We need a complete lift unit for heavy multirotors: motor, folding propeller and speed controller on an arm tube, ready to plug in. An airframe builder wants it for a state crop-protection service's tender, about 3,000 units a year. The service scores price and upkeep together, so aim at the middle of the market. A field crew must be able to change the motor, the controller or the blades separately with hand tools.

Each unit has to lift 18 kg for as long as the pack lasts, drawing no more than 2,400 W, and 38 kg (373 N) for a few seconds. The propeller is 43 x 14 inch and turns clockwise seen from above. The motor runs at 85 rpm per volt from a 14-cell pack, 51.8 V nominal. The airframe clamps a stock 45 x 41 mm carbon tube whose end is 620 mm behind the rotor axis. Its socket there takes an AS150U plug with four signal pins. The mass budget is 2,570 g with the tube. Folded, the unit goes into a bay 800 mm long, 200 mm wide and 180 mm high. It works in rain, dust and crop spray, in air up to 45 °C, and the arm ends get knocked on landing and on trailers. The ground crew need a red and green light that they can see from below.

We build electric motors and controllers. Our moulding shop won't take plastic sections over 4.5 mm thick, so plan around that. Nobody here has time to nurse parts by hand at this volume.

The designer's answer:

## What 38 kg asks of the arm

The propeller sweeps 0.937 m². Ideal power at 373 N is 373^1.5 / √(2 × 1.225 × 0.937) = 4.75 kW. At 75% hover efficiency that is 6.3 kW, or 16.4 N m at an expected 3,700 rpm. The same sum for 18 kg gives 2.1 kW and about 7.7 N m at 2,600 rpm.

- **Tube:** 373 N × 620 mm = 231 N m at its end. With a section modulus of 2,780 mm³ that is 83 MPa. At the lead slot it is 85 N m / about 1,700 mm³ = 50 MPa, and more at the corners. The tube's maker has to give the strength to set against both.
- **Blade pull:** 0.192 kg × 0.212 m × (387 rad/s)² = 6.1 kN. In 45 °C air speed and power rise by 5%, to 3,890 rpm and 6.7 kW, and the pull to 6.7 kN.
- **Tilting:** I allow the thrust to stand 30 mm off the axis in forward flight, which is 11 N m.

## Layout

| Choice | Taken | Alternative, and why it loses |
|---|---|---|
| Motor | Magnets outside the winding, direct drive | Inside a 121 mm case with the same teeth and yoke, an inner rotor's gap radius falls from 56 to 45 mm. Torque falls to (45/56)² = 65% |
| Controller | On the tube behind the motor | In the airframe it loses the propeller's wash, and three phase leads run the length of the arm |
| Blades | Solid, moulded in two shots | One shot breaks the 4.5 mm limit. A hollow blade loses torsional stiffness |
| Mount on tube | Split clamp | A bonded mount can't be replaced |

The motor stands on a deck 39 mm above the tube's axis, which keeps the whole unit 162 mm high. With the hub turned across the tube, both blades fold back along it.

## Torque and the rotor's bearings

The stator is 112 mm across and 18 mm high, with 36 teeth. 42 magnets face it across a 0.5 mm gap. At 85 rpm per volt the motor gives 0.097 N m per ampere at the crest. 87 A gives 8.4 N m for hover. 190 A, less an estimated tenth for saturation, would give 16.6 N m against the 16.4 N m needed. That is almost no margin. Magnets 10 K warmer would use it up, and at 100 °C they lose a tenth (0.12% a kelvin over 80 K), so the controller's limit is 230 A: 230 × 0.097 × 0.9 × 0.9 = 18.1 N m. Saturation and the MOSFETs' heat there have to be tested. With cold magnets 230 A gives 230 × 0.097 × 0.9 = 20.1 N m, enough for 4,100 rpm and a blade pull of 7.5 kN if a full pack's voltage allows it. The controller therefore works the torque out from power and speed, and holds it to 16.8 N m.

With 21 pole pairs, 3,700 rpm means 1,300 Hz in the iron, so the laminations are 0.25 mm thick.

Two 6003 bearings stand 20 mm apart between centres. Tilting loads each with 11 N m / 20 mm = 550 N, against a dynamic rating of about 6 kN. Thrust passes through a circlip and shim into the lower bearing, which bears up against a shoulder in the base. A wave washer preloads both. The hub screws clamp a 45.6 mm shaft flange between hub and rotor cap, so tilting doesn't rely on the press fit.

A ring of 24 vanes on the rotor draws air through the windings.

## Holding a blade that folds

Each root lies between two 7075 plates. A 12 mm steel sleeve takes the pull and sets the gap between the plates, so the M6 bolt can be tight while the blade still swings. In bending the sleeve sees 24 N m / 154 mm³ = 156 MPa. The bolt's preload, 8 N m / (0.2 × 6 mm) = 6.7 kN, adds 83 MPa. That makes 239 MPa, and 255 in hot air, about where annealed 303 yields, so the sleeve needs a stronger steel, such as 17-4PH. An aluminium eye in the root brings the pull to it: 6.1 kN over 60 mm² is 102 MPa, and about three times that at the bore's edge, whose fatigue has to be worked out.

A disc spring presses the root between acetal washers with 500 N. At a friction of 0.2 that holds 500 × 2 × 0.2 × 9.6 mm = 1.9 N m. Two lugs on the lower plate end the fold.

The blade's core is at most 4.2 mm thick, and the skin is shot over core and eye.

## Controller, leads and light

Four MOSFETs a switch, 24 in all, lie under the fins against a pad squeezed from 1.5 to 1.15 mm. I estimate 26 W of loss at 87 A, still to be tested. The boards hang from the cover, so one milling set-up fixes that squeeze.

The supply and signal leads run inside the tube. Their plug, 24 x 13 mm in section, passes a 21 x 29 mm slot under the controller. Copper bars carry the phases out to screw terminals. Their hood starts 1.1 mm behind the fan, so it lifts off with the motor in place. The light hangs at the mount's front and shines through a slot in the guard's belly.

## Materials and processes

| Pieces | Material | Process, and what it asks |
|---|---|---|
| Mount, motor base, rotor cap, controller base and cover, strap | A380 | Die cast with draft; only seats, faces, holes and the mount's slit are machined |
| Laminations | Electrical steel | Stamped, bonded, epoxy coated |
| Shaft | 42CrMo4 | Turned, hardened, ground |
| Rotor can | S235 | Turned from thick tube |
| Bearing cover | 6061-T6 | Turned |
| Hub plates | 7075-T6 | Milled in two set-ups, anodised |
| Pivot sleeves | Stainless 303, to give way to a stronger steel | Turned |
| Blades and cores | PA6-GF30 | Moulded in two shots; core and eye fill the thick places |
| Blade eyes | 7075-T6 | Laser cut, bores finished in a jig |
| Fan ring and cover, hood, terminal block, lead clamp | PA6-GF30 | Moulded |
| Friction washers | Acetal | Moulded |
| Guard | Foam | Moulded; slides form its side openings |
| Light lens | PC | Moulded |
| Seals, grommets, gasket | Silicone | Compression moulded |
| Thermal pad | Silicone | Die cut |
| Phase bars | Copper | Stamped, tinned |
| Boards | FR4 | Placed and soldered |

Tube, bearings, magnets, wire, springs, plugs and screws are bought.

## Assembly and field repair

The rotor is balanced before it goes over the stator. The controller is strapped to the tube first, then the mount is clamped on. Light, motor, terminals, guard and propeller follow.

- **Blades:** two pivot bolts and the upper plate. They are replaced as a matched pair.
- **Motor:** four guard screws, two hood screws, three terminals, four M5 screws. Four hub screws move the propeller to the new motor.
- **Controller:** with the guard off, hood, terminals and four strap screws. The light comes off by two screws and is unplugged, the supply plug is pulled from the airframe's socket, and the leads draw out through the slot.

## Check against the brief

| Target | Verdict |
|---|---|
| 18 kg within 2,400 W | To be tested; motor and controller together must reach about 87%, and 91% in 45 °C air |
| 38 kg for seconds | To be tested; 18.1 N m at 230 A with hot magnets, against 16.4, and the blades' bending, below. The controller's 16.8 N m leaves only 2% over a guessed efficiency, so that limit must rise and the hub be worked out for it, as must the voltage for 3,890 rpm |
| 43 x 14 inch, clockwise | Met: 1,091 mm, and about 14 inch of pitch at three quarters of the radius |
| 85 rpm per volt, 14 cells | To be tested on the first wound motor |
| Tube and plug | Met: 45 x 41 mm, ending 620 mm behind the axis; AS150U plug with four signal pins. Its load is open: 6.7 kW / 0.87 / 51.8 V = 149 A in hot air, against a 150 A peak, and the pack's sag has to be added |
| 2,570 g | **Missed:** estimated at 2.9 kg |
| Folded bay | Met: about 707 x 171 x 162 mm in 800 x 200 x 180. The blades lie 140 mm up and rise 22 mm toward their drooped tips, so the pivot bolts stay the highest point |
| Rain, dust, spray, 45 °C | To be tested |
| Knocks | To be tested |
| Separate repair with hand tools | Met: hexagon keys of 2 to 4 mm undo all the screws above |
| Light seen from below | To be tested in daylight; the lens faces down through the guard's slot. Its red and green LEDs aren't in the model yet |
| Sections up to 4.5 mm, foam apart | **Missed** in the blade's shank: over 5 mm beside the eye's tang, before the core begins, and 6 mm in the tang's two holes. The core is 4.2 mm and the cover over the eye 4 mm. The core must start further in and lie midway in the 13 mm shank, which leaves (13 − 4.2) / 2 = 4.4 mm over it, and more, smaller holes replace the two; their grip has to be worked out |
| Mid-market price | Not costed |
| 3,000 a year without nursing by hand | Not shown: balancing rotors with putty and pairing blades need their fixtures and times worked out |

The weak spots are my own trade-offs:

- **Mass:** solid blades and a cast, finned controller case cost weight. Some 330 g must come out, and I see no cheap way: would the buyer take 2.9 kg?
- **Blade bending:** at full thrust each blade lifts 186 N at about 400 mm radius. The shank ends at 78 mm, so a flat blade would see 186 N × 322 mm = 60 N m there. The blades are therefore moulded rising toward their tips: the pull acts 60 N m / 6.1 kN = 10 mm above the shank and cancels this moment. Pull grows with radius, so its middle lies some 290 mm out, past the centre of mass. 10 mm over the 212 mm from the shank to there makes 22 mm at the tip. Strength and flutter need a test stand before anyone flies it.
- **Open motor:** water passes through and drains by two 4 mm holes in the mount. Bare pole faces on the stator would rust, and epoxy as thick as in the slots, 0.2 mm, would leave only 0.3 mm of the gap. They carry a 0.03 mm coat, which leaves 0.47 mm to run in. Whether so thin a coat lasts in crop spray has to be tested.

## Changes still to be made

The longer core, the smaller holes in the tang, the sleeve's stronger steel, the higher torque limit and the light's LEDs aren't in the model that follows yet. They hold up its release; the mass waits for the buyer's answer.

design.py (build123d, millimetres) builds the pieces and their assembly, and ends with product, the parts list, where each made piece names the folder of its shop programs. Its other words: bodies: what moves as one, the first standing still; joins: how the copies of a body hold; joints: a tree, each at 0 in the pose drawn; holds_by: the pair that keeps a setting, or hand, or load; flexible: thin and springy; stops: copies that meet at the end of a range; cables: drawn only; order: each copy with the way it comes from, and how far; show: about six seconds of the product at work; stands: false if it is held, hung or bolted down; mounted: what a wall, door or bench holds; part_of: the larger machine; in_place: wound, tied or threaded where it sits; carries: the load of its use; yearly: how many are made in a year; spec: the ratings, loads, sizes and flows of such a product; drives: what moves each axis; tools: tool points with their payload; tolerances: datums, sizes and fits that matter, by piece. Part 1 of 3:

FILE: design.py
"""Propulsion arm set for a heavy multirotor: 85 KV outrunner, 43 x 14 inch folding propeller (clockwise), 14-cell speed controller."""
from bisect import bisect
from functools import cache
from itertools import accumulate
from math import atan2, cos, hypot, pi, radians, sin, sqrt, tan

from build123d import *


# ---- Datums in the product
TUBE_Z = 33                       # tube axis above the floor; the tube runs along +y
MOTOR_Z = 72                      # the motor's mounting face
ESC_Y, ESC_Z = 164.5, 68.7        # middle of the controller's seam
ROTOR_ANGLE = -30
DRAFT = 1.5
STOCK = 0.5                       # left on cast faces that are machined
CLEAR = {2.5: 2.9, 3: 3.4, 4: 4.5, 5: 5.5, 6: 6.6}
PITCH = {2.5: 0.45, 3: 0.5, 5: 0.8, 6: 1}

# ---- Arm tube and mount (origin: the tube's axis under the motor)
TUBE_D, TUBE_WALL = 45, 2         # stock 45 x 41 carbon tube
TUBE_FRONT, TUBE_REAR = -32, 620
SOCKET_R, SOCKET_BORE, SOCKET_FRONT, SOCKET_REAR = 25, 45.1, -38.5, 45
FRONT_WALL = 3
DECK_TOP, DECK_T, DECK_X, TOWER_Y, TOWER_WALL = MOTOR_Z - TUBE_Z, 6, 38, 28, 2.6
POCKET_FLOOR = 14                 # of the two gutters beside the socket's crown, in the tower
DRAIN_D, DRAIN_Y, DRAIN_SUNK, DRAIN_END = 4, 10, 0.2, 21.5   # rain and wash water that fall through the motor leave each gutter by a hole
DRAIN_Z = POCKET_FLOOR - DRAIN_SUNK + DRAIN_D / 2
SHUT_OFF = 3                      # the lean of faces whose edges the two halves of a die shut on
LUG_X, LUG_FRONT, LUG_REAR = 5.5, -28, 35
JAW_GAP = 3
PINCH_X, PINCH_Y, PINCH_Z, PINCH_BOSS_L, PINCH_SUNK = 7.3, (0, 30), -29, 10.6, 3
SLIT_W, SLIT_SAW_D, SLIT_END = 1.5, 63, (-6, -52)   # where the saw's centre stops (y, z)
GUARD_SCREW_Y, BOSS_X, BOSS_D = (-33, 33), 29, 8
LOCK_Z, LOCK_X, LOCK_BOSS_D = -6, 28.5, 7
LIGHT_SCREWS = [(-8, 0), (8, 0)]
LIGHT_HOLE_Z, LIGHT_HOLE_D, COVER_RECESS = -14, 9, 4.2   # the light's plug passes the hole

# ---- Motor (origin: the middle of its mounting face)
CAN_D, CAN_BORE, CAN_SEAT, CAN_BOTTOM, CAN_TOP = 121, 117.6, 118.6, 13, 37.2
STACK_D, STACK_BORE, STACK_Z, LAMINATION_T, LAMINATIONS = 112, 81, 15.5, 0.25, 72
STACK_H = LAMINATIONS * LAMINATION_T
STACK_TOP = STACK_Z + STACK_H
SLOTS, TOOTH_W, SLOT_ROOT, SHOE_UNDER, SHOE_R, SLOT_MOUTH = 36, 4.2, 44.5, 54.3, 55, 2.2
KEY_W, KEY_H, KEY_ANGLE = 3, 0.9, 90
COAT_T, COAT_R, POLE_COAT = 0.2, 43, 0.03   # the epoxy between steel and wire; the bore is masked, and the pole faces get a thin coat
COIL_FROM, COIL_TO, COIL_SIDE = 44.8, 54, (1.55, 2.35)
POLES, AIR_GAP, MAGNET_ARC, BOND = 42, 0.5, 7, 0.03
COMB_R, COMB_W, COMB_H = 58.2, 1.4, 2.5   # the cap's teeth, which set the magnets' pitch
PUTTY_R, PUTTY_ARC, PUTTY_DEPTH = (51.6, 55), 36, 1.8   # pockets for balancing
BEARING_BORE, BEARING_D, BEARING_W, BEARING_SPLIT = 17, 35, 10, 22.8   # 6003-2RS
BEARING_Z = (5, 25)
JOURNAL_D = BEARING_BORE - 0.01   # the inner rings slide on it, so that the wave washer preloads both bearings
HUB_TUBE_R, HUB_TUBE_TOP, SHOULDER_R = 20.5, 35, 15.5
BASE_R, BASE_UNDER, BASE_PARTING, BASE_RIM_TOP, BASE_RIM_WALL = 60, 5.5, 9, 11.7, 2.4
RING_WALL, RING_FOOT_R, SPOKE_TOP, SPOKE_W = 2.3, 42.2, 26, 2.2
FOOT_R, FOOT_ANGLES, FOOT_D, FOOT_THREAD = 36, (30, 150, 210, 330), 10.4, 9.5
COVER_R, COVER_ANGLES, COVER_D, COVER_T, COVER_THREAD = 22, (90, 210, 330), 52, 2, 7
CLAMP_R, CLAMP_ANGLES, CLAMP_T, CLAMP_SLOT_Y, CLAMP_BACK = 50, (60, 120), 3, 53.5, 60.5
# The hub screws clamp the shaft's flange between hub and cap, so that the propeller's tilting moment goes straight into the shaft
SHAFT_END, SHAFT_BORE, SHAFT_SEAT, FLANGE_D, FLANGE_Z, SHAFT_HEAD_D, SHAFT_TOP = 1.5, 9, 18, 45.6, 47.5, 24, 53.5
SHIM_T, CLIP_T, CLIP_GROOVE_D, CLIP_GROOVE_W = 0.5, 1, 16.2, 1.1   # groove to DIN 471 for 17 mm
CAP_NOSE_Z, CAP_NOSE_R, CAP_UNDER, CAP_TOP, CAP_HUB_R, HUB_SEAT = 35.6, 11.2, 37.5, 41, 23, 50.5
CAP_RIM_R, CAP_WINDOW_R, CAP_SPOKE_W, CAP_RIB_TOP, SKIRT_Z = 56.8, (26, 50), 7, 43, 32
CAP_BEVEL = 1.2                   # cast on the rim's upper edge; it leads the fan's band on and clears its root
CAN_BOND, SHAFT_PRESS = 0.06, 0.03   # glue gap; interference
POST_R, POST_D, POST_TOP = 54.5, 7, 45.5
POST_ANGLES = [30 + 60 * k for k in range(6)]
PROP_SCREW_R, PROP_SCREW_ANGLES = 18, (45, 135, 225, 315)

# ---- Fan
FAN_BAND_R, FAN_FLOOR_R, FAN_MOUTH_R, FAN_INNER_R = 60.8, 67.2, 69.3, 49.5
FAN_T, FAN_BOTTOM, VANE_TOP, VANE_DRAFT = 1.4, 37.4, 48.4, 1.2
FAN_BLEND, BAND_BLEND = 0.7, 0.8  # radii at the roots of vanes and gussets, and of the band
VANE_PROUD = 0.15                 # the vanes' tips stand out past the mould's shut-off
GATE_TAB_R, GATE_TAB_W, GATE_TAB_ANGLES = 48, 6, (0, 120, 240)   # the ring is gated on three tabs, which hang free in the cap's windows
VANE_ANGLES = [post + side * step for post in POST_ANGLES for side in (-1, 1) for step in (6.5, 22)]
LID_R, LID_TOP, LID_LIP, LID_FLAT_R = 70.4, 50, 1, 64

# ---- Propeller hub (origin: its seat on the rotor)
HUB_Z = MOTOR_Z + HUB_SEAT
PIVOT_X, EYE_R, RIB_R = 40.5, 15.8, 10
LOWER_RIB, LOWER_TOP, BELLY_X, BELLY_Y = 5.3, 10, 13, 21
STOP_X, STOP_L, STOP_W, STOP_TOP = 20.6, 7.4, 16, 18
WASHER_D, WASHER_T, ROOT_T, ROOT_R, FLANK_L, SHANK_L = 26, 1, 13, 15.3, 12, 37
BLADE_Z = LOWER_TOP + WASHER_T + ROOT_T / 2
PACK_TOP = LOWER_TOP + 2 * WASHER_T + ROOT_T
# The bolt seats on the sleeve. A DIN 2093 C25 disc spring presses the root between its washers with 500 N, which holds 2 N m
DISC_D, DISC_BORE, DISC_T, DISC_FREE, DISC_FITTED, END_PLAY = 25, 12.2, 0.7, 1.6, 1.1, 0.3
DISC_RECESS_D, DISC_RECESS = DISC_D + 0.4, DISC_FITTED - END_PLAY
UPPER_Z = PACK_TOP + END_PLAY
UPPER_FLANGE, UPPER_T, WAIST_X, WAIST_Y, WAIST_R, SIDE_BEVEL = 3, 6.2, 18, 9, 5, 1.8
SLEEVE_D, SLEEVE_BORE, SLEEVE_SEAT = 12, 6.4, 2   # the sleeve takes the blade's pull, 6.1 kN at full speed
BOLT_WASHER_T, SPRING_WASHER_T = 2, 1.6
HEAD_POCKET_D, HEAD_POCKET = 9.5, 6
EDGE = 0.6
FOLD, SHANK_END = 95, (-8, 4)
# The eye is moulded into the root and takes the pull to the sleeve; nylon runs round its ring and through its keys
BLADE_EYE_R, BLADE_EYE_T, BLADE_EYE_BORE, TANG_L = 12, 5, SLEEVE_D + 0.05, 30
TANG_KEYS, TANG_KEY_D = [(14.5, -0.5), (23.5, -1.5)], 6
TANG_PIN, TANG_PIN_D = (8.5, -6.5), 3   # a pin of the mould clocks the eye
# A wall over 4.5 mm sinks, so the blade is made solid in two shots: a core, wherever the section is thicker than CORE_FROM, and the skin over it
CORE_FROM, CORE_EDGE, CORE_T, CORE_SHARE = 4.2, 1.4, 4.2, 0.55   # from its edge it thickens by that share of what the section gains
PIP_D, PIP_TAPER = 3, 10          # pips centre the core in the second mould, and end flush in the skin
PIPS = [(4, 0.3), (8, 0.15), (8, 0.55), (14, 0.3), (20, 0.15), (20, 0.5), (24, 0.3), (28, 0.3)]   # station, share of the chord
BLADE_RISE, RISE_FROM = 0.047, 78   # a slope added to the stations past the shank, so that the blade's pull cancels the bending by its lift
# Blade stations: radius; leading edge y, z; trailing edge y, z; thickness; camber in per cent; trailing edge thickness.
BLADE = [(54, -11, 0, 11, 0, 6, 0, 5), (64, -14, 0.2, 14.5, -0.4, 8, 0.5, 5.5), (77, -16.5, 1, 21, -4, 9.5, 2, 4.5),
         (92, -19.5, 2.8, 30.5, -9, 10, 3, 2.4), (108, -22.5, 5, 43, -13.3, 9.4, 3.5, 1.2), (123, -24.5, 6.4, 54.5, -16.5, 8.7, 4, 0.8),
         (137, -25, 7, 61, -17.8, 8.2, 4, 0.8), (152, -25, 7, 59, -16, 7.9, 4, 0.8), (180, -24.5, 6.5, 55, -13.4, 7.3, 4, 0.8),
         (220, -23.5, 5.7, 50, -10.8, 6.7, 4, 0.8), (270, -21.5, 4.3, 45, -8.3, 6, 4, 0.8), (330, -19, 2.9, 39, -6.6, 5.2, 4, 0.8),
         # the outer two fifths and the drooped tip
         (390, -16.5, 1.7, 32.5, -5.5, 4.3, 4, 0.8), (445, -14, 0.5, 27, -4.7, 3.5, 4, 0.8), (487, -11.5, -0.8, 24, -4.9, 2.8, 4, 0.8),
         (516, -8, -2.4, 22, -5.7, 2.3, 3.5, 0.8), (535, -2, -4.5, 20.5, -6.9, 1.7, 3, 0.8), (545.6, 7, -6.4, 19, -7.7, 1.2, 2, 0.8)]

# ---- Guard (origin: the floor under the motor)
# Rows: height; nose y and half width; front corner x, y; half width at the motor; rear half width and y
GUARD = [(0, -66, 15, 22, -60, 15, 14, 58), (0.8, -72, 19, 28.5, -65.5, 19, 18, 62), (9, -73.5, 21, 34, -65.5, 23, 22.5, 66),
         (22, -74.5, 22, 39, -63, 31.5, 31.5, 68), (37, -75.5, 23, 44.5, -59.5, 41, 41, 74), (43, -76, 23.5, 47.5, -57.5, 47, 46.5, 86),
         (49, -76.7, 24, 52, -55, 63, 50.5, 90), (55, -77.5, 25, 55.5, -53.5, 70, 51.5, 91), (62, -78, 25.5, 56.5, -53.5, 71, 52, 91.5),
         (69, -77.5, 25, 55.5, -53.5, 70.5, 51.5, 91), (76, -77, 25, 54.5, -53, 69.5, 51, 90.5), (80.6, -76, 24.5, 53.3, -52.5, 68.5, 50, 89.5),
         (81.3, -72, 23, 50.5, -50, 65.5, 46.5, 86)]
GUARD_PARTING, GUARD_RISE = 62, 0.016
BELLY_Z, BELLY_RAMP = 8, (-33, -56)
GUARD_SLOT_X, GUARD_SLOT_FRONT, GUARD_WELL_R = 15, -61, 61.5
GUARD_SEAT_X, GUARD_POCKET_D, PORT_D, PORT_Z = (39, 35), 9, 21, 32.5
GUARD_SPACER_D = 4.5              # the screws clamp through spacers, and not through the foam

# ---- Speed controller (origin: the middle of its seam)
ESC_W, ESC_L, ESC_CORNER, ESC_WALL, ESC_DRAFT = 50, 136, 4, 3.2, 1
ESC_BOTTOM, ESC_FLOOR, ESC_DECK, ESC_TOP = -13, -11.2, 12.7, 25
ESC_SCREWS = [(x, y) for x in (-21, 21) for y in (-64, 64)]
ROOM_CHAMFER, GROOVE_W, GROOVE_DEPTH, GASKET_W, GASKET_H = 9, 1, 1.3, 0.65, 1.65
FINS, FIN_PITCH, FIN_ROOT, FIN_FIRST = 13, 4.5, 2, -60
BLOCK_FRONT, BLOCK_REAR, BLOCK_WALL, SHOULDER = -2.5, 57.5, 2, (3, 4)
EAR_X, EAR_Y, EAR_W, EAR_REACH, EAR_TOP, EAR_UNDER = 31.5, 28, 11, 36, -10.4, -16
EARS = [(x, y) for x in (-EAR_X, EAR_X) for y in (-EAR_Y, EAR_Y)]
SADDLE_X, SADDLE_W, SADDLE_UNDER = 21, 7, -21
ESC_TUBE_Z = TUBE_Z - ESC_Z
# The inside of the controller. The boards hang from the cover, whose posts and cooling face are milled in one set-up
POWER_TOP, POWER_T, SPACER_H, SPACER_STUD, LOGIC_T = 5.2, 2, 8, 6, 1.2
POWER_Z = POWER_TOP - POWER_T
LOGIC_Z = POWER_Z - SPACER_H - LOGIC_T
FET_X, FET_SHIFT, FET_PITCH, FETS_A_SWITCH = (-10.5, 0, 10.5), 1.2, 6, 4
HIGH_Y, LOW_Y = [[first + k * FET_PITCH for k in range(FETS_A_SWITCH)] for first in (-58, -27)]
FET_W, FET_L, FET_H = 5, 6, 0.75  # SuperSO8 package with an open top, through which it is cooled
PAD_W, PAD_L, PAD_CORNER, PAD_T, PAD_SQUEEZED = 30.8, 57, 4, 1.5, 1.15
PAD_Y = (HIGH_Y[0] + LOW_Y[-1]) / 2
COOLING_W, COOLING_L, COOLING_Z, COOLING_STOCK = PAD_W + 0.2, PAD_L + 0.2, POWER_TOP + FET_H + PAD_SQUEEZED, 0.3
CEILING, STEP_Y = 8.4, (-3.5, -2)   # the ceiling steps down to the cooling face
BOARD_W, POWER_L, BOARD_CHAMFER, LOGIC_FRONT, LOGIC_NOTCH = 42.6, 128, 8.5, -17, (10, 35)
BOARD_SCREWS = [(side * x, y) for x, y in ((18.3, -45), (18.3, -13), (14, 58.5)) for side in (-1, 1)]   # four of them stand beside the MOSFETs
SPACERS = BOARD_SCREWS[2:]
BOARD_POST_D, BOARD_HOLE_D, SUPPLY_HOLE_D = 5.2, 2.7, 4.4
LINK_AT, LINK_WAYS = (0, 24), 15
GLAND_Y, GLAND, GLAND_CORNER = 49, (20, 28), 5   # the supply plug passes this slot, and the tube's
SUPPLY_X, SUPPLY_Y, SIGNAL_Y, LAMP_Y = 4.4, 58.6, 49.5, 40
SUPPLY_D, PHASE_D, SIGNAL_D, LAMP_D = 6.5, 5, 3.5, 2.5
SQUEEZE, NOTCH_SQUEEZE, LEAD_GRIP = 0.4, 0.3, 0.3   # of the grommets: on each side; on the leads' diameter
# The phases leave as copper bars through a notch in the seam, and end in screw terminals under the hood
BAR_W, BAR_T, BAR_BEND_R, BAR_FOOT, BAR_TOP, BAR_END, TERMINAL_Y = 8, 1.5, 1.5, (-38, -28.5), -2, -85, -80.5
NOTCH_W, NOTCH_DEPTH, NOTCH_L, NOTCH_DRAFT = 34, 5.5, 7, 5
TERMINAL_FRONT, TERMINAL_FLOOR, BARRIER_T, BARRIER_TOP, NUT_AF, NUT_H = -90.8, 1.6, 1.5, 4.5, 7, 3.2
TAG_T, TAG_L, TAG_BARREL, TAG_WASHER_T = 1, 14, (3.6, 5.6, 6), 1.2   # ring terminal to DIN 46234, 4-6
HORN_X, HORN_W, HORN_FRONT, BLOCK_SCREW_Y, HOOD_SCREW_Y = 19.6, 7, -88, -73.5, -84
HOOD_X, HOOD_T, HOOD_TOP, HOOD_FRONT, HOOD_REAR = 24.5, 1.8, 9, -93, -ESC_L / 2 - 0.4
BLOCK_SCREWS, HOOD_SCREWS = [[(side * HORN_X, y) for side in (-1, 1)] for y in (BLOCK_SCREW_Y, HOOD_SCREW_Y)]

# ---- Strap (origin: the tube's axis)
STRAP_R, STRAP_GAP, STRAP_BOSS_H = 25, 0.7, 7.3
STRAP_TOP = EAR_UNDER - ESC_TUBE_Z - STRAP_GAP
STRAP_HALF = (39, 21.5)           # half lengths at the top and at the bottom
STRAP_WINDOW_W, STRAP_WINDOW = 23, (7.6, -13, 9)   # top, where the dies meet, nearest to the middle
TOE_Y, TOE_L, TOE_W, TOE_Z = 15.5, 11, 6.5, -30.2

# ---- Light (origin: the mount's front face, on the tube's axis); it reaches down to the guard's belly
LENS_W, LENS_L, LENS_Z, LENS_H, LENS_WALL = 25, 21, -18.5, 23, 1.6
LAMP_BOARD, LAMP_BOARD_Z, LAMP_SEAL_T = (21, 17.5, 1), -26.8, 1.7
LAMP_PLUG = (6.6, 14, 4)

UP = (Align.CENTER, Align.CENTER, Align.MIN)
DOWN = (Align.CENTER, Align.CENTER, Align.MAX)


def polar(r, angles):
    return [(r * cos(radians(a)), r * sin(radians(a))) for a in angles]


def lean(height, angle=DRAFT):
    return height * tan(radians(angle))


def level(z):
    return Plane.XY.offset(z)


def across(y):
    """Sketch in x and z at that y; it looks toward -y."""
    return Plane.XZ.offset(-y)


def drafted(sketch, amount, angle=DRAFT, blend=0):
    """An extrusion that narrows away from its sketch (widens, if the angle is negative); blend rounds its far end."""
    prisms = []
    for face in sketch.faces():
        plane = Plane(face)
        with BuildPart() as prism:
            extrude(face, amount=amount)
            draft([f for f in prism.faces() if abs(f.normal_at().dot(plane.z_dir)) < 0.01], plane if amount > 0 else plane.reverse(), angle)
            if blend:
                fillet(prism.faces().sort_by(Axis(plane.origin, plane.z_dir * amount))[-1].edges(), blend)
        prisms.append(prism.solid())
    return Part(prisms)


def turned(profile, axis=Axis.Z):
    """A ring from its (radius, height) corners."""
    with BuildPart() as ring:
        with BuildSketch(Plane.XZ if axis == Axis.Z else Plane.XY):
            Polygon(*profile, align=None)
        revolve(axis=axis)
    return ring.part


def peg(d, start, way, length, angle=DRAFT):
    """A drafted round boss or core pin, d across at its start."""
    r = d / 2
    return Solid.make_cone(r, r - lean(length, angle), length, Plane(start, z_dir=way)) if angle else Solid.make_cylinder(r, length, Plane(start, z_dir=way))


def drilled(d, start, way, depth):
    """A hole with the point of a 140 degree drill."""
    return Plane(start, z_dir=way).location * turned([(0, 0), (d / 2, 0), (d / 2, depth), (0, depth + lean(d / 2, 20))])


def tapped(d, start, way, thread, spare=2):
    """A blind tapped hole: the thread at its major diameter, and the tap drill beyond it."""
    core = (d - PITCH[d]) / 2
    return Plane(start, z_dir=way).location * turned([(0, 0), (d / 2, 0), (d / 2, thread), (core, thread), (core, thread + spare), (0, thread + spare + lean(core, 20))])


def faired(rows, count, columns):
    """Rounds a table of sections off and gives it at even steps, measured in those columns, so that a loft through it doesn't ripple."""
    for _ in range(4):
        cuts = [[a + share * (b - a) for a, b in zip(p, q)] for p, q in zip(rows, rows[1:]) for share in (0.25, 0.75)]
        rows = [rows[0], *cuts[1:-1], rows[-1]]
    run = [0, *accumulate(hypot(*[q[c] - p[c] for c in columns]) for p, q in zip(rows, rows[1:]))]
    even = []
    for k in range(count):
        at = k * run[-1] / (count - 1)
        i = min(bisect(run, at), len(run) - 1)
        share = (at - run[i - 1]) / (run[i] - run[i - 1])
        even.append([a + share * (b - a) for a, b in zip(rows[i - 1], rows[i])])
    return even


def between_spokes(z, radii, angles, spoke, corner, bosses=()):
    """Windows between radial spokes; bosses are (diameter, places)."""
    with BuildSketch(level(z)) as windows:
        Circle(radii[1])
        Circle(radii[0], mode=Mode.SUBTRACT)
        for angle in angles:
            Rectangle(radii[1] + 1, spoke, rotation=angle, align=(Align.MIN, Align.CENTER), mode=Mode.SUBTRACT)
        for d, places in bosses:
            with Locations(*places):
                Circle(d / 2, mode=Mode.SUBTRACT)
        fillet(windows.vertices(), corner)
    return windows.sketch


# ================================================================ Arm tube, mount, guard, light

def make_arm_tube():
    with BuildPart() as tube:
        with BuildSketch(across(TUBE_REAR)):
            Circle(TUBE_D / 2)
            Circle(TUBE_D / 2 - TUBE_WALL, mode=Mode.SUBTRACT)
        extrude(amount=TUBE_REAR - TUBE_FRONT)
        chamfer(tube.edges().filter_by(GeomType.CIRCLE).group_by(SortBy.RADIUS)[-1], 0.5)
        extrude(Pos(0, ESC_Y + GLAND_Y) * gland_outline(0, 0.5), amount=TUBE_D, mode=Mode.SUBTRACT)   # lead slot under the controller
        add(peg(3.2, (-TUBE_D, 0, LOCK_Z), (1, 0, 0), 2 * TUBE_D, 0), mode=Mode.SUBTRACT)
    return tube.part


def mount_core():
    """The room that the rear slide leaves in the socket."""
    mouth, floor = SOCKET_BORE / 2 - 0.3, SOCKET_FRONT + FRONT_WALL
    with BuildPart() as core:
        add(peg(2 * mouth, (0, SOCKET_REAR, 0), (0, -1, 0), SOCKET_REAR - floor, 0.6))
        for x, z in LIGHT_SCREWS:
            add(peg(8, (x, floor, z), (0, 1, 0), 3, 3), mode=Mode.SUBTRACT)
    return core.part


def tower_section(z):
    """Half sizes of the tower at a height: its sides lean out toward the deck, its ends lean in."""
    return SOCKET_R + lean(z, 1), TOWER_Y + lean(DECK_TOP - DECK_T - z, SHUT_OFF)


def tower_cheek(side):
    """The room beside the tower, from under the bosses up to the deck, which the lower die fills."""
    half = [(tower_section(z)[1], z) for z in (-BOSS_D, DECK_TOP - DECK_T)]
    with BuildPart() as cheek:
        with BuildSketch(Plane.YZ.offset(side * (SOCKET_R - 1))):
            Polygon(*half, *[(-y, z) for y, z in half[::-1]], align=None)
        extrude(amount=side * 40)
    return cheek.part


@cache
def mount_casting():
    under, top, lug_top = DECK_TOP - DECK_T, DECK_TOP + STOCK, 2.8 - SOCKET_R
    with BuildPart() as mount:
        with BuildSketch(across(SOCKET_REAR)):
            Circle(SOCKET_R)
        extrude(amount=SOCKET_REAR - SOCKET_FRONT)
        for z in (0, under):
            with BuildSketch(level(z)):
                Rectangle(*[2 * half for half in tower_section(z)])
        loft()
        with BuildSketch(level(under), mode=Mode.PRIVATE) as deck:
            RectangleRounded(2 * DECK_X, 2 * TOWER_Y, 6)
        add(drafted(deck.sketch, top - under, 1))
        with BuildSketch(level(LENS_Z), mode=Mode.PRIVATE) as chin:   # it backs the light's seal
            with Locations((0, SOCKET_FRONT)):
                Rectangle(LENS_W, 2 * FRONT_WALL)
        add(drafted(chin.sketch, -LENS_H / 2).split(across(SOCKET_FRONT), Keep.BOTTOM))
        # Pocket in the tower, down to the socket's crown
        with BuildSketch(level(top), mode=Mode.PRIVATE) as mouth:
            RectangleRounded(2 * (SOCKET_R - TOWER_WALL + 0.9), 2 * (TOWER_Y - TOWER_WALL + 0.2), 4)
        add(drafted(mouth.sketch, POCKET_FLOOR - top, 2, 0.8) - peg(2 * SOCKET_R, (0, -40, 0), (0, 1, 0), 80, 0), mode=Mode.SUBTRACT)
        # The two jaws of the pinch lug
        with BuildSketch(level(lug_top), mode=Mode.PRIVATE) as jaws:
            with Locations(*[(side * (LUG_X + JAW_GAP / 2) / 2, (LUG_FRONT + LUG_REAR) / 2) for side in (-1, 1)]):
                RectangleRounded(LUG_X - JAW_GAP / 2 + 0.7, LUG_REAR - LUG_FRONT, 1.5)
        with BuildSketch(level(lug_top), mode=Mode.PRIVATE) as pads:
            for side, sunk in ((-1, PINCH_SUNK), (1, 0)):
                with Locations(*[(side * (PINCH_X - 2 + sunk / 2), y) for y in PINCH_Y]):
                    RectangleRounded(4.7 + sunk, PINCH_BOSS_L, 1)
        add([drafted(sketch.sketch, -TUBE_Z - lug_top) for sketch in (jaws, pads)])
        # Bosses for the guard's screws and for the screws that lock the tube against turning
        for side in (-1, 1):
            for y in GUARD_SCREW_Y:
                add(peg(BOSS_D, (side * 20, y, 0), (side, 0, 0), BOSS_X - 20 + STOCK, 0) - tower_cheek(side))
            add(peg(LOCK_BOSS_D, (side * 20, 0, LOCK_Z), (side, 0, 0), LOCK_X - 20 + STOCK, 0))
            with BuildSketch(level(LOCK_Z), mode=Mode.PRIVATE) as rib:   # from the lock boss up to the deck
                with Locations((side * (LOCK_X + STOCK - 2.5), 0)):
                    Rectangle(5, LOCK_BOSS_D)
            add(drafted(rib.sketch, under - LOCK_Z, -1))
        add(mount_core(), mode=Mode.SUBTRACT)
    return mount.part


def make_motor_mount():
    with BuildPart() as mount:
        add(mount_casting())
        with Locations((0, 0, DECK_TOP)):
            Box(100, 100, 2, align=UP, mode=Mode.SUBTRACT)
            Cylinder(COVER_D / 2 + 0.05, COVER_RECESS, align=DOWN, mode=Mode.SUBTRACT)
        for x, y in polar(FOOT_R, FOOT_ANGLES):
            add(peg(CLEAR[5], (x, y, DECK_TOP), (0, 0, -1), DECK_T + 0.5, 0), mode=Mode.SUBTRACT)
        bore = SOCKET_BORE / 2
        add(turned([(0, TUBE_FRONT), (bore, TUBE_FRONT), (bore, SOCKET_REAR - 0.6), (bore + 0.6, SOCKET_REAR), (0, SOCKET_REAR)], Axis.Y), mode=Mode.SUBTRACT)
        with BuildSketch(Plane.YZ):
            with Locations((SLIT_END[0] + 50, SLIT_END[1])):
                SlotCenterToCenter(100, SLIT_SAW_D)
        extrude(amount=SLIT_W / 2, both=True, mode=Mode.SUBTRACT)
        for y in PINCH_Y:
            add(peg(6, (-PINCH_X, y, PINCH_Z), (-1, 0, 0), PINCH_SUNK + 1, 0), mode=Mode.SUBTRACT)
            add(peg(CLEAR[3], (0, y, PINCH_Z), (-1, 0, 0), PINCH_X + 1, 0), mode=Mode.SUBTRACT)
            add(peg(3, (0, y, PINCH_Z), (1, 0, 0), PINCH_X + 1, 0), mode=Mode.SUBTRACT)
        for side in (-1, 1):
            for x, y, z in [(BOSS_X, y, 0) for y in GUARD_SCREW_Y] + [(LOCK_X, 0, LOCK_Z)]:
                add(peg(10, (side * x, y, z), (side, 0, 0), 1, 0), mode=Mode.SUBTRACT)
                add(peg(3, (side * x, y, z), (-side, 0, 0), 10, 0), mode=Mode.SUBTRACT)
            add(drilled(DRAIN_D, (side * BOSS_X, DRAIN_Y, DRAIN_Z), (-side, 0, 0), BOSS_X - DRAIN_END), mode=Mode.SUBTRACT)
        for x, z in LIGHT_SCREWS:
            add(peg(3, (x, SOCKET_FRONT, z), (0, 1, 0), 8, 0), mode=Mode.SUBTRACT)
        add(peg(LIGHT_HOLE_D, (0, SOCKET_FRONT, LIGHT_HOLE_Z), (0, 1, 0), 5, 0), mode=Mode.SUBTRACT)
    return mount.part


def guard_section(z, nose, nose_x, corner_x, corner_y, half, rear_x, rear):
    side = [(nose_x, nose), (corner_x, corner_y), (0.35 * corner_x + 0.65 * half, -32), (half, 0), (0.75 * half + 0.25 * rear_x, 32), (rear_x, rear - 18), (rear_x, rear), (0.7 * rear_x, rear)]
    rise = GUARD_RISE * max(z - GUARD_PARTING, 0) / (GUARD[-1][0] - GUARD_PARTING)
    poles = [(x, y, z + rise * y) for x, y in side[::-1] + [(-x, y) for x, y in side]]
    return Wire([Edge.make_bspline(poles, range(len(poles) + 1), 3, periodic=True)])


@cache
def guard_skin():
    with BuildPart() as skin:
        add(Solid.make_loft([guard_section(*row) for row in faired(GUARD, 41, (0, 1, 5))]))
        with BuildSketch(Plane.YZ) as belly:
            Polygon((BELLY_RAMP[1] - 12, -5), (120, -5), (120, BELLY_Z), (BELLY_RAMP[0], BELLY_Z), align=None)
            fillet(belly.vertices().group_by(Axis.Y)[-1].sort_by(Axis.X)[0], 25)
        extrude(amount=60, both=True, mode=Mode.SUBTRACT)
    return skin.part


@cache
def guard_room():
    """All that the mould's core takes out: the guard goes on from below, and air comes in by the slot and the ports."""
    top, trough = 90, SOCKET_R + 0.3
    with BuildPart() as room:
        with BuildSketch(across(110)):
            with Locations((0, TUBE_Z)):
                Circle(trough)
            Polygon((-trough, TUBE_Z), (trough, TUBE_Z), (trough + lean(top - TUBE_Z, 1), top), (-trough - lean(top - TUBE_Z, 1), top), align=None)
        extrude(amount=160)
        with BuildSketch(level(0), mode=Mode.PRIVATE) as plan:
            with Locations((0, SOCKET_FRONT - 0.3)):
                Rectangle(80, 145, align=(Align.CENTER, Align.MIN))
        add(drafted(plan.sketch, top, -1), mode=Mode.INTERSECT)
        with BuildSketch(level(-1), mode=Mode.PRIVATE) as slot:
            with Locations((0, GUARD_SLOT_FRONT + 0.4)):
                RectangleRounded(2 * GUARD_SLOT_X, 160, 3, align=(Align.CENTER, Align.MIN))
        add(drafted(slot.sketch, top + 1, -1))
        for y, bottom, reach in [(y, TUBE_Z - BOSS_D / 2, BOSS_X) for y in GUARD_SCREW_Y] + [(0, TUBE_Z + LOCK_Z - LOCK_BOSS_D / 2, LOCK_X + 1.9)]:
            with BuildSketch(level(bottom - 0.3), mode=Mode.PRIVATE) as way:
                with Locations((0, y)):
                    RectangleRounded(2 * (reach - lean(BOSS_D / 2, 1)), BOSS_D + 4, 1.5)
            add(drafted(way.sketch, top - bottom, -1))
        add(turned([(0, 46), (31, 46), (52, 64), (57.5, 73), (GUARD_WELL_R, 76.5), (GUARD_WELL_R + 0.5, top), (0, top)]))
        with BuildSketch(level(77), mode=Mode.PRIVATE) as ledge:
            with Locations((0, 30)):
                RectangleRounded(84, 48, 10, align=(Align.CENTER, Align.MIN))
        add(drafted(ledge.sketch, top - 77, -5))
    return room.part


def guard_pins(side):
    """The port and the two screw pockets of one side, which a slide forms."""
    with BuildPart() as pins:
        add(peg(PORT_D - 0.6, (side * 20, 0, PORT_Z), (side, 0, 0), 70, -1))
        for y, seat in zip(GUARD_SCREW_Y, GUARD_SEAT_X):
            add(peg(GUARD_SPACER_D - 0.2, (side * 20, y, TUBE_Z), (side, 0, 0), seat - 20, -1))
            add(peg(GUARD_POCKET_D, (side * seat, y, TUBE_Z), (side, 0, 0), 90 - seat, -1))
    return pins.part


def make_guard():
    with BuildPart() as guard:
        add(guard_skin())
        add(guard_room(), mode=Mode.SUBTRACT)
        for side in (-1, 1):
            add(guard_pins(side), mode=Mode.SUBTRACT)
    return guard.part


def lens_room():
    with BuildPart() as room:
        with BuildSketch(Plane.XZ, mode=Mode.PRIVATE) as mouth:
            with Locations((0, LENS_Z)):
                RectangleRounded(LENS_W - 2 * LENS_WALL, LENS_H - 2 * LENS_WALL, 1.4)
        add(drafted(mouth.sketch, LENS_L - LENS_WALL, 0.6, 0.6))
        # Rails that the board slides between
        with BuildSketch(across(-LENS_L), mode=Mode.PRIVATE) as rails:
            with Locations(*[(x, LAMP_BOARD_Z + LAMP_BOARD[2] / 2 + z) for x in (-10.4, 10.4) for z in (-1.35, 1.35)]):
                Rectangle(2.4, 1.6)
        add(drafted(rails.sketch, LAMP_SEAL_T + 0.3 - LENS_L, 0.6), mode=Mode.SUBTRACT)
    return room.part


def make_light_lens():
    with BuildPart() as lens:
        with BuildSketch(Plane.XZ, mode=Mode.PRIVATE) as cup:
            with Locations((0, LENS_Z)):
                RectangleRounded(LENS_W, LENS_H, 3)
        add(drafted(cup.sketch, LENS_L, 0.6, 2))
        with BuildSketch(Plane.XZ, mode=Mode.PRIVATE) as tab:
            with Locations((0, -3)):
                RectangleRounded(LENS_W - 1, 14, 3)
        add(drafted(tab.sketch, 2))
        add(lens_room(), mode=Mode.SUBTRACT)
        for x, z in LIGHT_SCREWS:
            add(peg(CLEAR[3], (x, 0, z), (0, -1, 0), 2, 0), mode=Mode.SUBTRACT)
    return lens.part


def make_light_seal():
    """Corks the lens, keeps the board in its rails, and lines the lead's hole in the mount."""
    with BuildPart() as seal:
        with BuildSketch(Plane.XZ):
            with Locations((0, LENS_Z)):
                RectangleRounded(LENS_W - 2 * (LENS_WALL - SQUEEZE), LENS_H - 2 * (LENS_WALL - SQUEEZE), 1.4 + SQUEEZE)
        extrude(amount=LAMP_SEAL_T)
        chamfer(seal.edges().group_by(Axis.Y)[0], 0.5)
        add(peg(LIGHT_HOLE_D + LEAD_GRIP, (0, 0, LIGHT_HOLE_Z), (0, 1, 0), FRONT_WALL + 0.5, 0))
        chamfer(seal.edges().group_by(Axis.Y)[-1], 0.5)
        add(peg(LAMP_D - LEAD_GRIP, (0, -LAMP_SEAL_T, LIGHT_HOLE_Z), (0, 1, 0), 10, 0), mode=Mode.SUBTRACT)
    return seal.part


def make_light_board():
    with BuildPart() as board:
        Box(*LAMP_BOARD, align=UP)
    return board.part


# ================================================================ Motor

def base_windows():
    """What the upper die cores out of the base: air windows inside and outside the stator ring, and the keyway."""
    inner, rim = STACK_BORE / 2 - RING_WALL, BASE_R - BASE_RIM_WALL
    with BuildPart() as cores:
        add(drafted(between_spokes(SPOKE_TOP, (HUB_TUBE_R + lean(HUB_TUBE_TOP - SPOKE_TOP), inner - lean(STACK_TOP - SPOKE_TOP)), POST_ANGLES, SPOKE_W, 1.2,
                                   [(FOOT_D - 1, polar(FOOT_R, FOOT_ANGLES)), (6, polar(COVER_R, COVER_ANGLES))]), BASE_UNDER - SPOKE_TOP))
        add(drafted(between_spokes(BASE_RIM_TOP, (RING_FOOT_R + 0.3, rim), range(0, 360, 60), 3, 1.5, [(7, polar(CLAMP_R, CLAMP_ANGLES))]), BASE_UNDER - BASE_RIM_TOP, 3))
        with BuildSketch(level(STACK_TOP + STOCK), mode=Mode.PRIVATE) as keyway:
            with PolarLocations(STACK_BORE / 2 - KEY_H - 0.25, 1, KEY_ANGLE):
                Rectangle(4, KEY_W + 0.5, align=(Align.MIN, Align.CENTER))
        add(drafted(keyway.sketch, -STACK_H - STOCK, 0.6))
    return cores.part


def foot_cores(x, y):
    """The pins of the lower and the upper die meet inside a foot."""
    return [peg(3.8, (x, y, -STOCK), (0, 0, 1), FOOT_THREAD + 2 + STOCK, 1), peg(3.8, (x, y, SPOKE_TOP), (0, 0, -1), SPOKE_TOP - FOOT_THREAD - 2, 1)]


@cache
def base_casting():
    seat, ring, inner = BEARING_D / 2 - 0.3, STACK_BORE / 2 + 0.3, STACK_BORE / 2 - RING_WALL
    low, high = BEARING_Z[0] + BEARING_W - STOCK, BEARING_Z[1] + STOCK
    with BuildPart() as base:
        add(turned([(seat, -STOCK), (HUB_TUBE_R + 0.4, -STOCK), (HUB_TUBE_R + 0.7, BASE_UNDER), (BASE_R - 1.2, BASE_UNDER), (BASE_R, BASE_PARTING), (BASE_R - 0.1, BASE_RIM_TOP),
                    (RING_FOOT_R + 0.3, BASE_RIM_TOP), (RING_FOOT_R, STACK_Z + STOCK), (ring + lean(STACK_H), STACK_Z + STOCK), (ring, STACK_TOP + STOCK),
                    (inner, STACK_TOP + STOCK), (inner - lean(STACK_TOP - SPOKE_TOP), SPOKE_TOP), (HUB_TUBE_R + lean(HUB_TUBE_TOP - SPOKE_TOP), SPOKE_TOP), (HUB_TUBE_R, HUB_TUBE_TOP + STOCK),
                    (seat, HUB_TUBE_TOP + STOCK), (seat - 0.3, high), (SHOULDER_R - 0.3, high), (SHOULDER_R - 0.6, low), (seat - 0.4, low)]))
        add(base_windows(), mode=Mode.SUBTRACT)
        for x, y in polar(FOOT_R, FOOT_ANGLES):
            add(peg(FOOT_D, (x, y, BASE_UNDER), (0, 0, -1), BASE_UNDER + STOCK, 2))
            add(foot_cores(x, y), mode=Mode.SUBTRACT)
        for x, y in polar(COVER_R, COVER_ANGLES):
            add(peg(7, (x, y, BASE_UNDER), (0, 0, -1), BASE_UNDER + STOCK, 2))
    return base.part


STATOR_SEAT, BEARING_SEAT = STACK_BORE - 0.06, BEARING_D - 0.02   # glue gap; N7


def make_motor_base():
    seat, ring = BEARING_SEAT / 2, STATOR_SEAT / 2
    low, high = BEARING_Z[0] + BEARING_W, BEARING_Z[1]
    with BuildPart() as base:
        add(base_casting())
        add(turned([(0, -1), (45, -1), (45, 0), (seat + 0.5, 0), (seat, 0.5), (seat, low), (SHOULDER_R, low), (SHOULDER_R, high), (seat, high), (seat, HUB_TUBE_TOP - 0.5),
                    (seat + 0.5, HUB_TUBE_TOP), (25, HUB_TUBE_TOP), (25, STACK_TOP), (ring - 0.5, STACK_TOP), (ring, STACK_TOP - 0.5), (ring, STACK_Z), (45, STACK_Z), (45, 40), (0, 40)]), mode=Mode.SUBTRACT)
        for x, y in polar(FOOT_R, FOOT_ANGLES):
            add(tapped(5, (x, y, 0), (0, 0, 1), FOOT_THREAD), mode=Mode.SUBTRACT)
        for x, y in polar(COVER_R, COVER_ANGLES):
            add(tapped(3, (x, y, 0), (0, 0, 1), COVER_THREAD), mode=Mode.SUBTRACT)
        for x, y in polar(CLAMP_R, CLAMP_ANGLES):
            add(peg(3, (x, y, BASE_UNDER), (0, 0, 1), 8, 0), mode=Mode.SUBTRACT)
    return base.part


def slot_outline():
    """One winding slot, about +x; it runs out past the rim."""
    half = pi / SLOTS

    def on_flank(r):
        angle = half - atan2(TOOTH_W / 2, sqrt(r * r - TOOTH_W ** 2 / 4))
        return r * cos(angle), r * sin(angle)
    side = [on_flank(SLOT_ROOT), on_flank(SHOE_UNDER), (SHOE_R, SLOT_MOUTH / 2), (STACK_D / 2 + 1, SLOT_MOUTH / 2)]
    return [(x, -y) for x, y in side] + side[::-1]


def make_lamination():
    with BuildPart() as lamination:
        with BuildSketch():
            Circle(STACK_D / 2)
            Circle(STACK_BORE / 2, mode=Mode.SUBTRACT)
            with PolarLocations(STACK_BORE / 2 - KEY_H, 1, KEY_ANGLE):
                Rectangle(2, KEY_W, align=(Align.MIN, Align.CENTER))
            with PolarLocations(0, SLOTS, 180 / SLOTS):
                Polygon(*slot_outline(), align=None, mode=Mode.SUBTRACT)
        extrude(amount=LAMINATION_T)
    return lamination.part


def make_stack_coat():
    """Epoxy on the bonded stack: it lines the slots, covers both ends of the teeth and, thinly, the pole faces."""
    with BuildSketch() as slot:
        Polygon(*slot_outline(), align=None)
    lined = offset(slot.sketch, -COAT_T, kind=Kind.INTERSECTION)
    with BuildPart() as coat:
        for opening, rim, height, mode in ((lined, STACK_D / 2 + POLE_COAT, STACK_H + 2 * COAT_T, Mode.ADD), (slot.sketch, STACK_D / 2, STACK_H, Mode.SUBTRACT)):
            with BuildSketch(level(-height / 2)):
                Circle(rim)
                Circle(COAT_R, mode=Mode.SUBTRACT)
                with PolarLocations(0, SLOTS, 180 / SLOTS):
                    add(opening, mode=Mode.SUBTRACT)
            extrude(amount=height, mode=mode)
    return coat.part


def make_coil():
    """27 turns of 0.71 mm wire round the tooth on +x; the phases are in delta, six paths each, which gives 85 rpm a volt."""
    width, height = TOOTH_W + 2 * COAT_T, STACK_H + 2 * COAT_T
    with BuildPart() as coil:
        for x, side in zip((COIL_FROM, COIL_TO), COIL_SIDE):
            with BuildSketch(Plane.YZ.offset(x)):
                RectangleRounded(width + 2 * side, STACK_H + 5, side + 0.3)
        loft()
        Box(2 * STACK_D, width, height, mode=Mode.SUBTRACT)
    return coil.part


def make_lead_clamp():
    """A comb under the motor base: it grips the three leads in their order and keeps any pull off the winding."""
    screws = polar(CLAMP_R, CLAMP_ANGLES)
    x, y = screws[0]
    half = [(FET_X[-1] + PHASE_D, CLAMP_SLOT_Y - PHASE_D), (x - 2, y - 3.5), (x + 3.5, y + 2), (FET_X[-1] + PHASE_D, CLAMP_BACK)]
    with BuildPart() as clamp:
        with BuildSketch():
            Polygon(*half, *[(-u, v) for u, v in half[::-1]], align=None)
            with Locations(*screws):
                Circle(4.5)
                Circle(CLEAR[3] / 2, mode=Mode.SUBTRACT)
            with Locations(*[(u, CLAMP_SLOT_Y - 5) for u in FET_X]):
                SlotCenterToCenter(10, PHASE_D - LEAD_GRIP, rotation=90, mode=Mode.SUBTRACT)
        extrude(amount=-CLAMP_T)
    return clamp.part


def make_magnet():
    inner, outer = STACK_D / 2 + AIR_GAP, CAN_BORE / 2 - BOND
    with BuildPart() as magnet:
        with BuildSketch(Plane.XZ.rotated((0, 0, -MAGNET_ARC / 2))):
            Polygon((inner, 0), (outer, 0), (outer, STACK_H), (inner, STACK_H), align=None)
        revolve(revolution_arc=MAGNET_ARC)
    return magnet.part


def make_rotor_can():
    out, bore, seat, top, step = CAN_D / 2, CAN_BORE / 2, CAN_SEAT / 2, CAN_TOP - CAN_BOTTOM, STACK_TOP - CAN_BOTTOM
    with BuildPart() as can:
        with BuildSketch(Plane.XZ):
            Polygon((bore, 0), (out - 0.3, 0), (out, 0.3), (out, top), (seat + 0.3, top), (seat, top - 0.3), (seat, step), (bore, step), align=None)
        revolve()
    return can.part


def cap_windows():
    return drafted(between_spokes(CAP_TOP, CAP_WINDOW_R, POST_ANGLES, CAP_SPOKE_W, 3), CAP_UNDER - CAP_TOP, 3)


def cap_pockets():
    """They core out the boss, and take the balancing putty between the posts."""
    with BuildSketch(level(CAP_UNDER)) as putty:
        with BuildLine(mode=Mode.PRIVATE):
            middle = CenterArc((0, 0), sum(PUTTY_R) / 2, -PUTTY_ARC / 2, PUTTY_ARC)
        with PolarLocations(0, len(POST_ANGLES)):
            SlotArc(middle, PUTTY_R[1] - PUTTY_R[0])
    boss = between_spokes(CAP_UNDER, (11.7, 20.3), PROP_SCREW_ANGLES, 4, 1, [(9.4, polar(PROP_SCREW_R, PROP_SCREW_ANGLES))])
    return drafted(boss, 7, 2, 0.6) + drafted(putty.sketch, PUTTY_DEPTH, 5)


def cap_comb():
    with BuildSketch(level(STACK_TOP)) as teeth:
        with PolarLocations(CAP_RIM_R, POLES, 180 / POLES):
            Rectangle(COMB_R + STOCK - CAP_RIM_R, COMB_W, align=(Align.MIN, Align.CENTER))
    return drafted(teeth.sketch, -COMB_H, 2)


@cache
def cap_casting():
    rim, bore = CAN_SEAT / 2 + STOCK, SHAFT_SEAT / 2 - STOCK
    with BuildPart() as cap:
        add(turned([(bore - 0.4, CAP_NOSE_Z - STOCK), (CAP_NOSE_R, CAP_NOSE_Z - STOCK), (CAP_NOSE_R + 0.2, CAP_UNDER), (HUB_TUBE_R + 1.2, CAP_UNDER), (HUB_TUBE_R + 1.5, SKIRT_Z),
                    (HUB_TUBE_R + 3.1, SKIRT_Z), (HUB_TUBE_R + 3.4, CAP_UNDER), (CAP_RIM_R - 0.4, CAP_UNDER), (CAP_RIM_R - 0.1, STACK_TOP), (COMB_R + 0.1, STACK_TOP), (COMB_R + 0.2, STACK_TOP - STOCK),
                    (rim, STACK_TOP - STOCK), (rim + 0.2, CAP_UNDER), (rim, CAP_TOP - CAP_BEVEL), (rim - CAP_BEVEL, CAP_TOP),
                    (CAP_HUB_R + 0.2, CAP_TOP), (CAP_HUB_R, FLANGE_Z + STOCK), (bore, FLANGE_Z + STOCK)]))
        add(cap_comb())
        add(cap_windows(), mode=Mode.SUBTRACT)
        add(cap_pockets(), mode=Mode.SUBTRACT)
        for x, y in polar(PROP_SCREW_R, PROP_SCREW_ANGLES):
            add(peg(3.9, (x, y, FLANGE_Z + STOCK), (0, 0, -1), FLANGE_Z + STOCK - CAP_UNDER, 1), mode=Mode.SUBTRACT)
        # A rib on each spoke stiffens it and moves air
        with BuildPart(mode=Mode.PRIVATE) as rib:
            for x, height in ((CAP_HUB_R - 1, CAP_RIB_TOP - CAP_TOP), (FAN_INNER_R - 1, 1)):
                with BuildSketch(Plane.YZ.offset(x)):
                    with Locations((0, CAP_TOP)):
                        Trapezoid(3, height, 87, align=(Align.CENTER, Align.MIN))
            loft()
        with PolarLocations(0, len(POST_ANGLES), POST_ANGLES[0]):
            add(rib.part)
        for x, y in polar(POST_R, POST_ANGLES):
            add(peg(POST_D, (x, y, CAP_TOP), (0, 0, 1), POST_TOP - CAP_TOP, 2))
    return cap.part

def make_rotor_cap():
    spigot, bore = (CAN_SEAT - CAN_BOND) / 2, SHAFT_SEAT / 2
    with BuildPart() as cap:
        add(cap_casting())
        add(turned([(0, 33), (12, 33), (12, CAP_NOSE_Z), (bore, CAP_NOSE_Z), (bore, FLANGE_Z - 0.5), (bore + 0.5, FLANGE_Z), (25, FLANGE_Z), (25, 55), (0, 55)]), mode=Mode.SUBTRACT)
        add(turned([(COMB_R, 28), (62, 28), (62, 42), (spigot, 42), (spigot, STACK_TOP + 0.2), (spigot - 0.2, STACK_TOP), (COMB_R, STACK_TOP)]), mode=Mode.SUBTRACT)
        for x, y in polar(PROP_SCREW_R, PROP_SCREW_ANGLES):
            add(peg(5, (x, y, FLANGE_Z), (0, 0, -1), FLANGE_Z - CAP_UNDER, 0), mode=Mode.SUBTRACT)
        for x, y in polar(POST_R, POST_ANGLES):
            add(peg(3, (x, y, POST_TOP), (0, 0, -1), POST_TOP - CAP_UNDER, 0), mode=Mode.SUBTRACT)
    return cap.part


CLIP_Z = BEARING_Z[0] - SHIM_T - CLIP_T
SHAFT_LEAD = (CAP_NOSE_Z + 0.2, CAP_NOSE_Z + 1.7)
SPIGOT_D, SPIGOT_BORE = SHAFT_HEAD_D - 0.04, SHAFT_HEAD_D


def make_shaft():
    journal, seat, head, bore, groove = JOURNAL_D / 2, (SHAFT_SEAT + SHAFT_PRESS) / 2, SPIGOT_D / 2, SHAFT_BORE / 2, CLIP_GROOVE_D / 2
    with BuildPart() as shaft:
        with BuildSketch(Plane.XZ):
            Polygon((bore, SHAFT_END), (journal - 0.5, SHAFT_END), (journal, SHAFT_END + 0.5), (journal, CLIP_Z), (groove, CLIP_Z), (groove, CLIP_Z + CLIP_GROOVE_W),
                    (journal, CLIP_Z + CLIP_GROOVE_W), (journal, SHAFT_LEAD[0]), (seat, SHAFT_LEAD[1]), (seat, FLANGE_Z), (FLANGE_D / 2, FLANGE_Z), (FLANGE_D / 2, HUB_SEAT),
                    (head, HUB_SEAT), (head, SHAFT_TOP - 0.6), (head - 0.6, SHAFT_TOP), (bore, SHAFT_TOP), align=None)
        revolve()
        with Locations(*polar(PROP_SCREW_R, PROP_SCREW_ANGLES)):
            Hole(CLEAR[5] / 2)
    return shaft.part


def make_bearing_cover():
    spigot = BEARING_D / 2 - 0.05
    with BuildPart() as cover:
        with BuildSketch(Plane.XZ):
            Polygon((0, -COVER_T), (COVER_D / 2 - 0.4, -COVER_T), (COVER_D / 2, 0.4 - COVER_T), (COVER_D / 2, 0), (spigot, 0), (spigot, BEARING_Z[0] - 0.6), (spigot - 0.4, BEARING_Z[0] - 0.2),
                    (SHOULDER_R, BEARING_Z[0] - 0.2), (SHOULDER_R, 0), (0, 0), align=None)
        revolve()
        with Locations(*polar(COVER_R, COVER_ANGLES)):
            Cylinder(CLEAR[3] / 2, COVER_T, align=DOWN, mode=Mode.SUBTRACT)
    return cover.part


def fan_cone(z):
    """Radius of the cone that the fan's floor and vanes end on."""
    return FAN_FLOOR_R + (FAN_MOUTH_R - FAN_FLOOR_R) * (z - CAP_TOP) / (VANE_TOP - CAP_TOP)


def fan_vane():
    """The vane on +x, with its rounded roots."""
    floor, root = CAP_TOP + FAN_T, FAN_T + 0.1
    with BuildPart() as vane:
        with BuildSketch(Plane.YZ.offset(FAN_INNER_R)) as section:
            with Locations((0, floor)):
                Trapezoid(root, VANE_TOP - floor, 90 - VANE_DRAFT, align=(Align.CENTER, Align.MIN))
                Rectangle(root + 4 * FAN_BLEND, FAN_T / 2, align=(Align.CENTER, Align.MAX))
            fillet([section.vertices().sort_by_distance((side * root / 2, floor))[0] for side in (-1, 1)], FAN_BLEND)
        extrude(amount=LID_R - FAN_INNER_R)
        heel, shoulder = FAN_INNER_R + 0.5, floor + FAN_BLEND
        add(turned([(heel, floor), (fan_cone(floor) - VANE_PROUD, floor), (fan_cone(shoulder) - VANE_PROUD, shoulder), (fan_cone(shoulder + FAN_BLEND), shoulder + FAN_BLEND),
                    (FAN_MOUTH_R, VANE_TOP), (heel + lean(VANE_TOP - floor), VANE_TOP)]), mode=Mode.INTERSECT)
    return vane.part


def fan_gate_tab():
    """The floor runs inward on +x and turns down, to the level of the band's edge."""
    floor, inner, outer, taper = CAP_TOP + FAN_T, GATE_TAB_R - FAN_T / 2, GATE_TAB_R + FAN_T / 2, lean(CAP_TOP - FAN_BOTTOM, 1)
    with BuildPart() as tab:
        with BuildSketch(Plane.XZ) as section:
            Polygon((inner, floor), (inner + taper, FAN_BOTTOM), (outer - taper, FAN_BOTTOM), (outer, CAP_TOP), (FAN_INNER_R + 1, CAP_TOP), (FAN_INNER_R + 1, floor), align=None)
            fillet(section.vertices().sort_by_distance((outer, CAP_TOP))[0], FAN_BLEND)
        extrude(amount=GATE_TAB_W / 2, both=True)
        draft(tab.faces().filter_by(Axis.Y), level(floor).reverse(), 1)
    return tab.part


def make_fan_ring():
    floor, band, toe = CAP_TOP + FAN_T, CAN_SEAT / 2 + 0.2, FAN_FLOOR_R - 0.5
    with BuildPart() as ring:
        with BuildSketch(Plane.XZ.rotated((0, 0, VANE_ANGLES[0]))) as section:
            Polygon((FAN_INNER_R, CAP_TOP), (band, CAP_TOP), (band + 0.1, FAN_BOTTOM), (FAN_BAND_R - 0.1, FAN_BOTTOM), (FAN_BAND_R, CAP_TOP), (FAN_FLOOR_R, CAP_TOP),
                    (fan_cone(floor) - VANE_PROUD, floor), (FAN_INNER_R + 0.05, floor), align=None)
            fillet([section.vertices().sort_by_distance((r, CAP_TOP))[0] for r in (band, FAN_BAND_R)], BAND_BLEND)
        revolve()
        with BuildPart(mode=Mode.PRIVATE) as gusset:   # under the floor
            with BuildSketch(Plane.XZ):
                Polygon((FAN_BAND_R - 0.3, FAN_BOTTOM + 0.1), (toe, CAP_TOP), (toe, CAP_TOP + FAN_T / 2), (FAN_BAND_R - 0.3, CAP_TOP + FAN_T / 2), align=None)
            extrude(amount=FAN_T / 2, both=True)
        with Locations(*[Rot(0, 0, angle) for angle in VANE_ANGLES]):
            add(gusset.part)
        fillet([e for e in ring.edges(Select.NEW) if e.geom_type != GeomType.ELLIPSE], FAN_BLEND)
        with Locations(*[Rot(0, 0, angle) for angle in VANE_ANGLES]):
            add(fan_vane())
        with Locations(*[Rot(0, 0, angle) for angle in GATE_TAB_ANGLES]):
            add(fan_gate_tab())
        with Locations(*[(x, y, CAP_TOP) for x, y in polar(POST_R, POST_ANGLES)]):
            Cylinder(POST_D / 2 + 0.15, FAN_T, align=UP, mode=Mode.SUBTRACT)
    return ring.part


def lid_countersinks():
    return [Pos(x, y) * turned([(0, POST_TOP), (CLEAR[3] / 2 - 0.05, POST_TOP), (CLEAR[3] / 2, LID_TOP - 1.7), (3.4, LID_TOP), (0, LID_TOP)]) for x, y in polar(POST_R, POST_ANGLES)]


def make_fan_cover():
    with BuildPart() as lid:
        with BuildSketch(Plane.XZ):
            Polygon((CAP_HUB_R + 0.3, VANE_TOP), (LID_R, VANE_TOP), (LID_R - 0.1, VANE_TOP + LID_LIP), (LID_FLAT_R, LID_TOP), (CAP_HUB_R + 0.35, LID_TOP), align=None)
        revolve()
        for x, y in polar(POST_R, POST_ANGLES):
            add(peg(9, (x, y, VANE_TOP), (0, 0, -1), VANE_TOP - POST_TOP, 22))
        add(lid_countersinks(), mode=Mode.SUBTRACT)
    return lid.part


# ================================================================ Propeller

SPIGOT_RECESS = SHAFT_TOP - HUB_SEAT + 0.3
PIVOTS = [(-PIVOT_X, 0), (PIVOT_X, 0)]


def lower_rib_outline():
    """From the round ends, tangent flanks run out to the belly that covers the rotor's boss."""
    reach = hypot(PIVOT_X - BELLY_X, BELLY_Y)
    angle = atan2(BELLY_Y, BELLY_X - PIVOT_X) - atan2(sqrt(reach ** 2 - RIB_R ** 2), RIB_R)
    quarter = [(PIVOT_X + RIB_R * cos(angle), RIB_R * sin(angle)), (BELLY_X, BELLY_Y)]
    half = quarter + [(-x, y) for x, y in quarter[::-1]]
    with BuildSketch() as rib:
        Polygon(*half, *[(-x, -y) for x, y in half], align=None)
        fillet([v for v in rib.vertices() if abs(v.X) < BELLY_X + 1], 6)
        with Locations(*PIVOTS):
            Circle(RIB_R)
    return rib.sketch


def lower_outline():
    with BuildSketch() as outline:
        SlotCenterToCenter(2 * PIVOT_X, 2 * EYE_R)
        add(lower_rib_outline())
        fillet([v for v in outline.vertices() if abs(abs(v.Y) - EYE_R) < 0.01 and abs(v.X) < PIVOT_X - 1], 8)
    return outline.sketch


def stops_outline():
    with BuildSketch() as stops:
        with Locations((-STOP_X, 0), (STOP_X, 0)):
            RectangleRounded(STOP_L, STOP_W, 2.5)
    return stops.sketch


def make_lower_hub_plate():
    with BuildPart() as plate:
        extrude(lower_rib_outline(), amount=LOWER_RIB)
        with Locations((0, 0, LOWER_RIB)):
            Box(130, 60, LOWER_TOP - LOWER_RIB, align=UP)
        fillet([e for e in plate.edges().filter_by_position(Axis.Z, LOWER_RIB, LOWER_RIB) if abs(e.center().X) < 60 and abs(e.center().Y) < 25], 1.5)
        extrude(lower_outline(), amount=LOWER_TOP, mode=Mode.INTERSECT)
        chamfer(plate.faces().sort_by(Axis.Z)[-1].edges(), EDGE)
        extrude(Pos(0, 0, LOWER_TOP) * stops_outline(), amount=STOP_TOP - LOWER_TOP)
        # Spigot recess, sleeve seats and screw pockets
        add(turned([(0, 0), (SPIGOT_BORE / 2 + 0.4, 0), (SPIGOT_BORE / 2, 0.4), (SPIGOT_BORE / 2, SPIGOT_RECESS), (0, SPIGOT_RECESS)]), mode=Mode.SUBTRACT)
        with Locations(*[(x, y, LOWER_TOP) for x, y in PIVOTS]):
            CounterBoreHole(3, SLEEVE_D / 2, SLEEVE_SEAT)
        with Locations(*[(x, y, LOWER_TOP) for x, y in polar(PROP_SCREW_R, PROP_SCREW_ANGLES)]):
            CounterBoreHole(CLEAR[5] / 2, HEAD_POCKET_D / 2, HEAD_POCKET)
    return plate.part


def upper_outline():
    with BuildSketch() as outline:
        SlotCenterToCenter(2 * PIVOT_X, 2 * EYE_R)
        with Locations((0, WAIST_Y + 10), (0, -WAIST_Y - 10)):
            RectangleRounded(2 * WAIST_X, 20, WAIST_R, mode=Mode.SUBTRACT)
    return outline.sketch
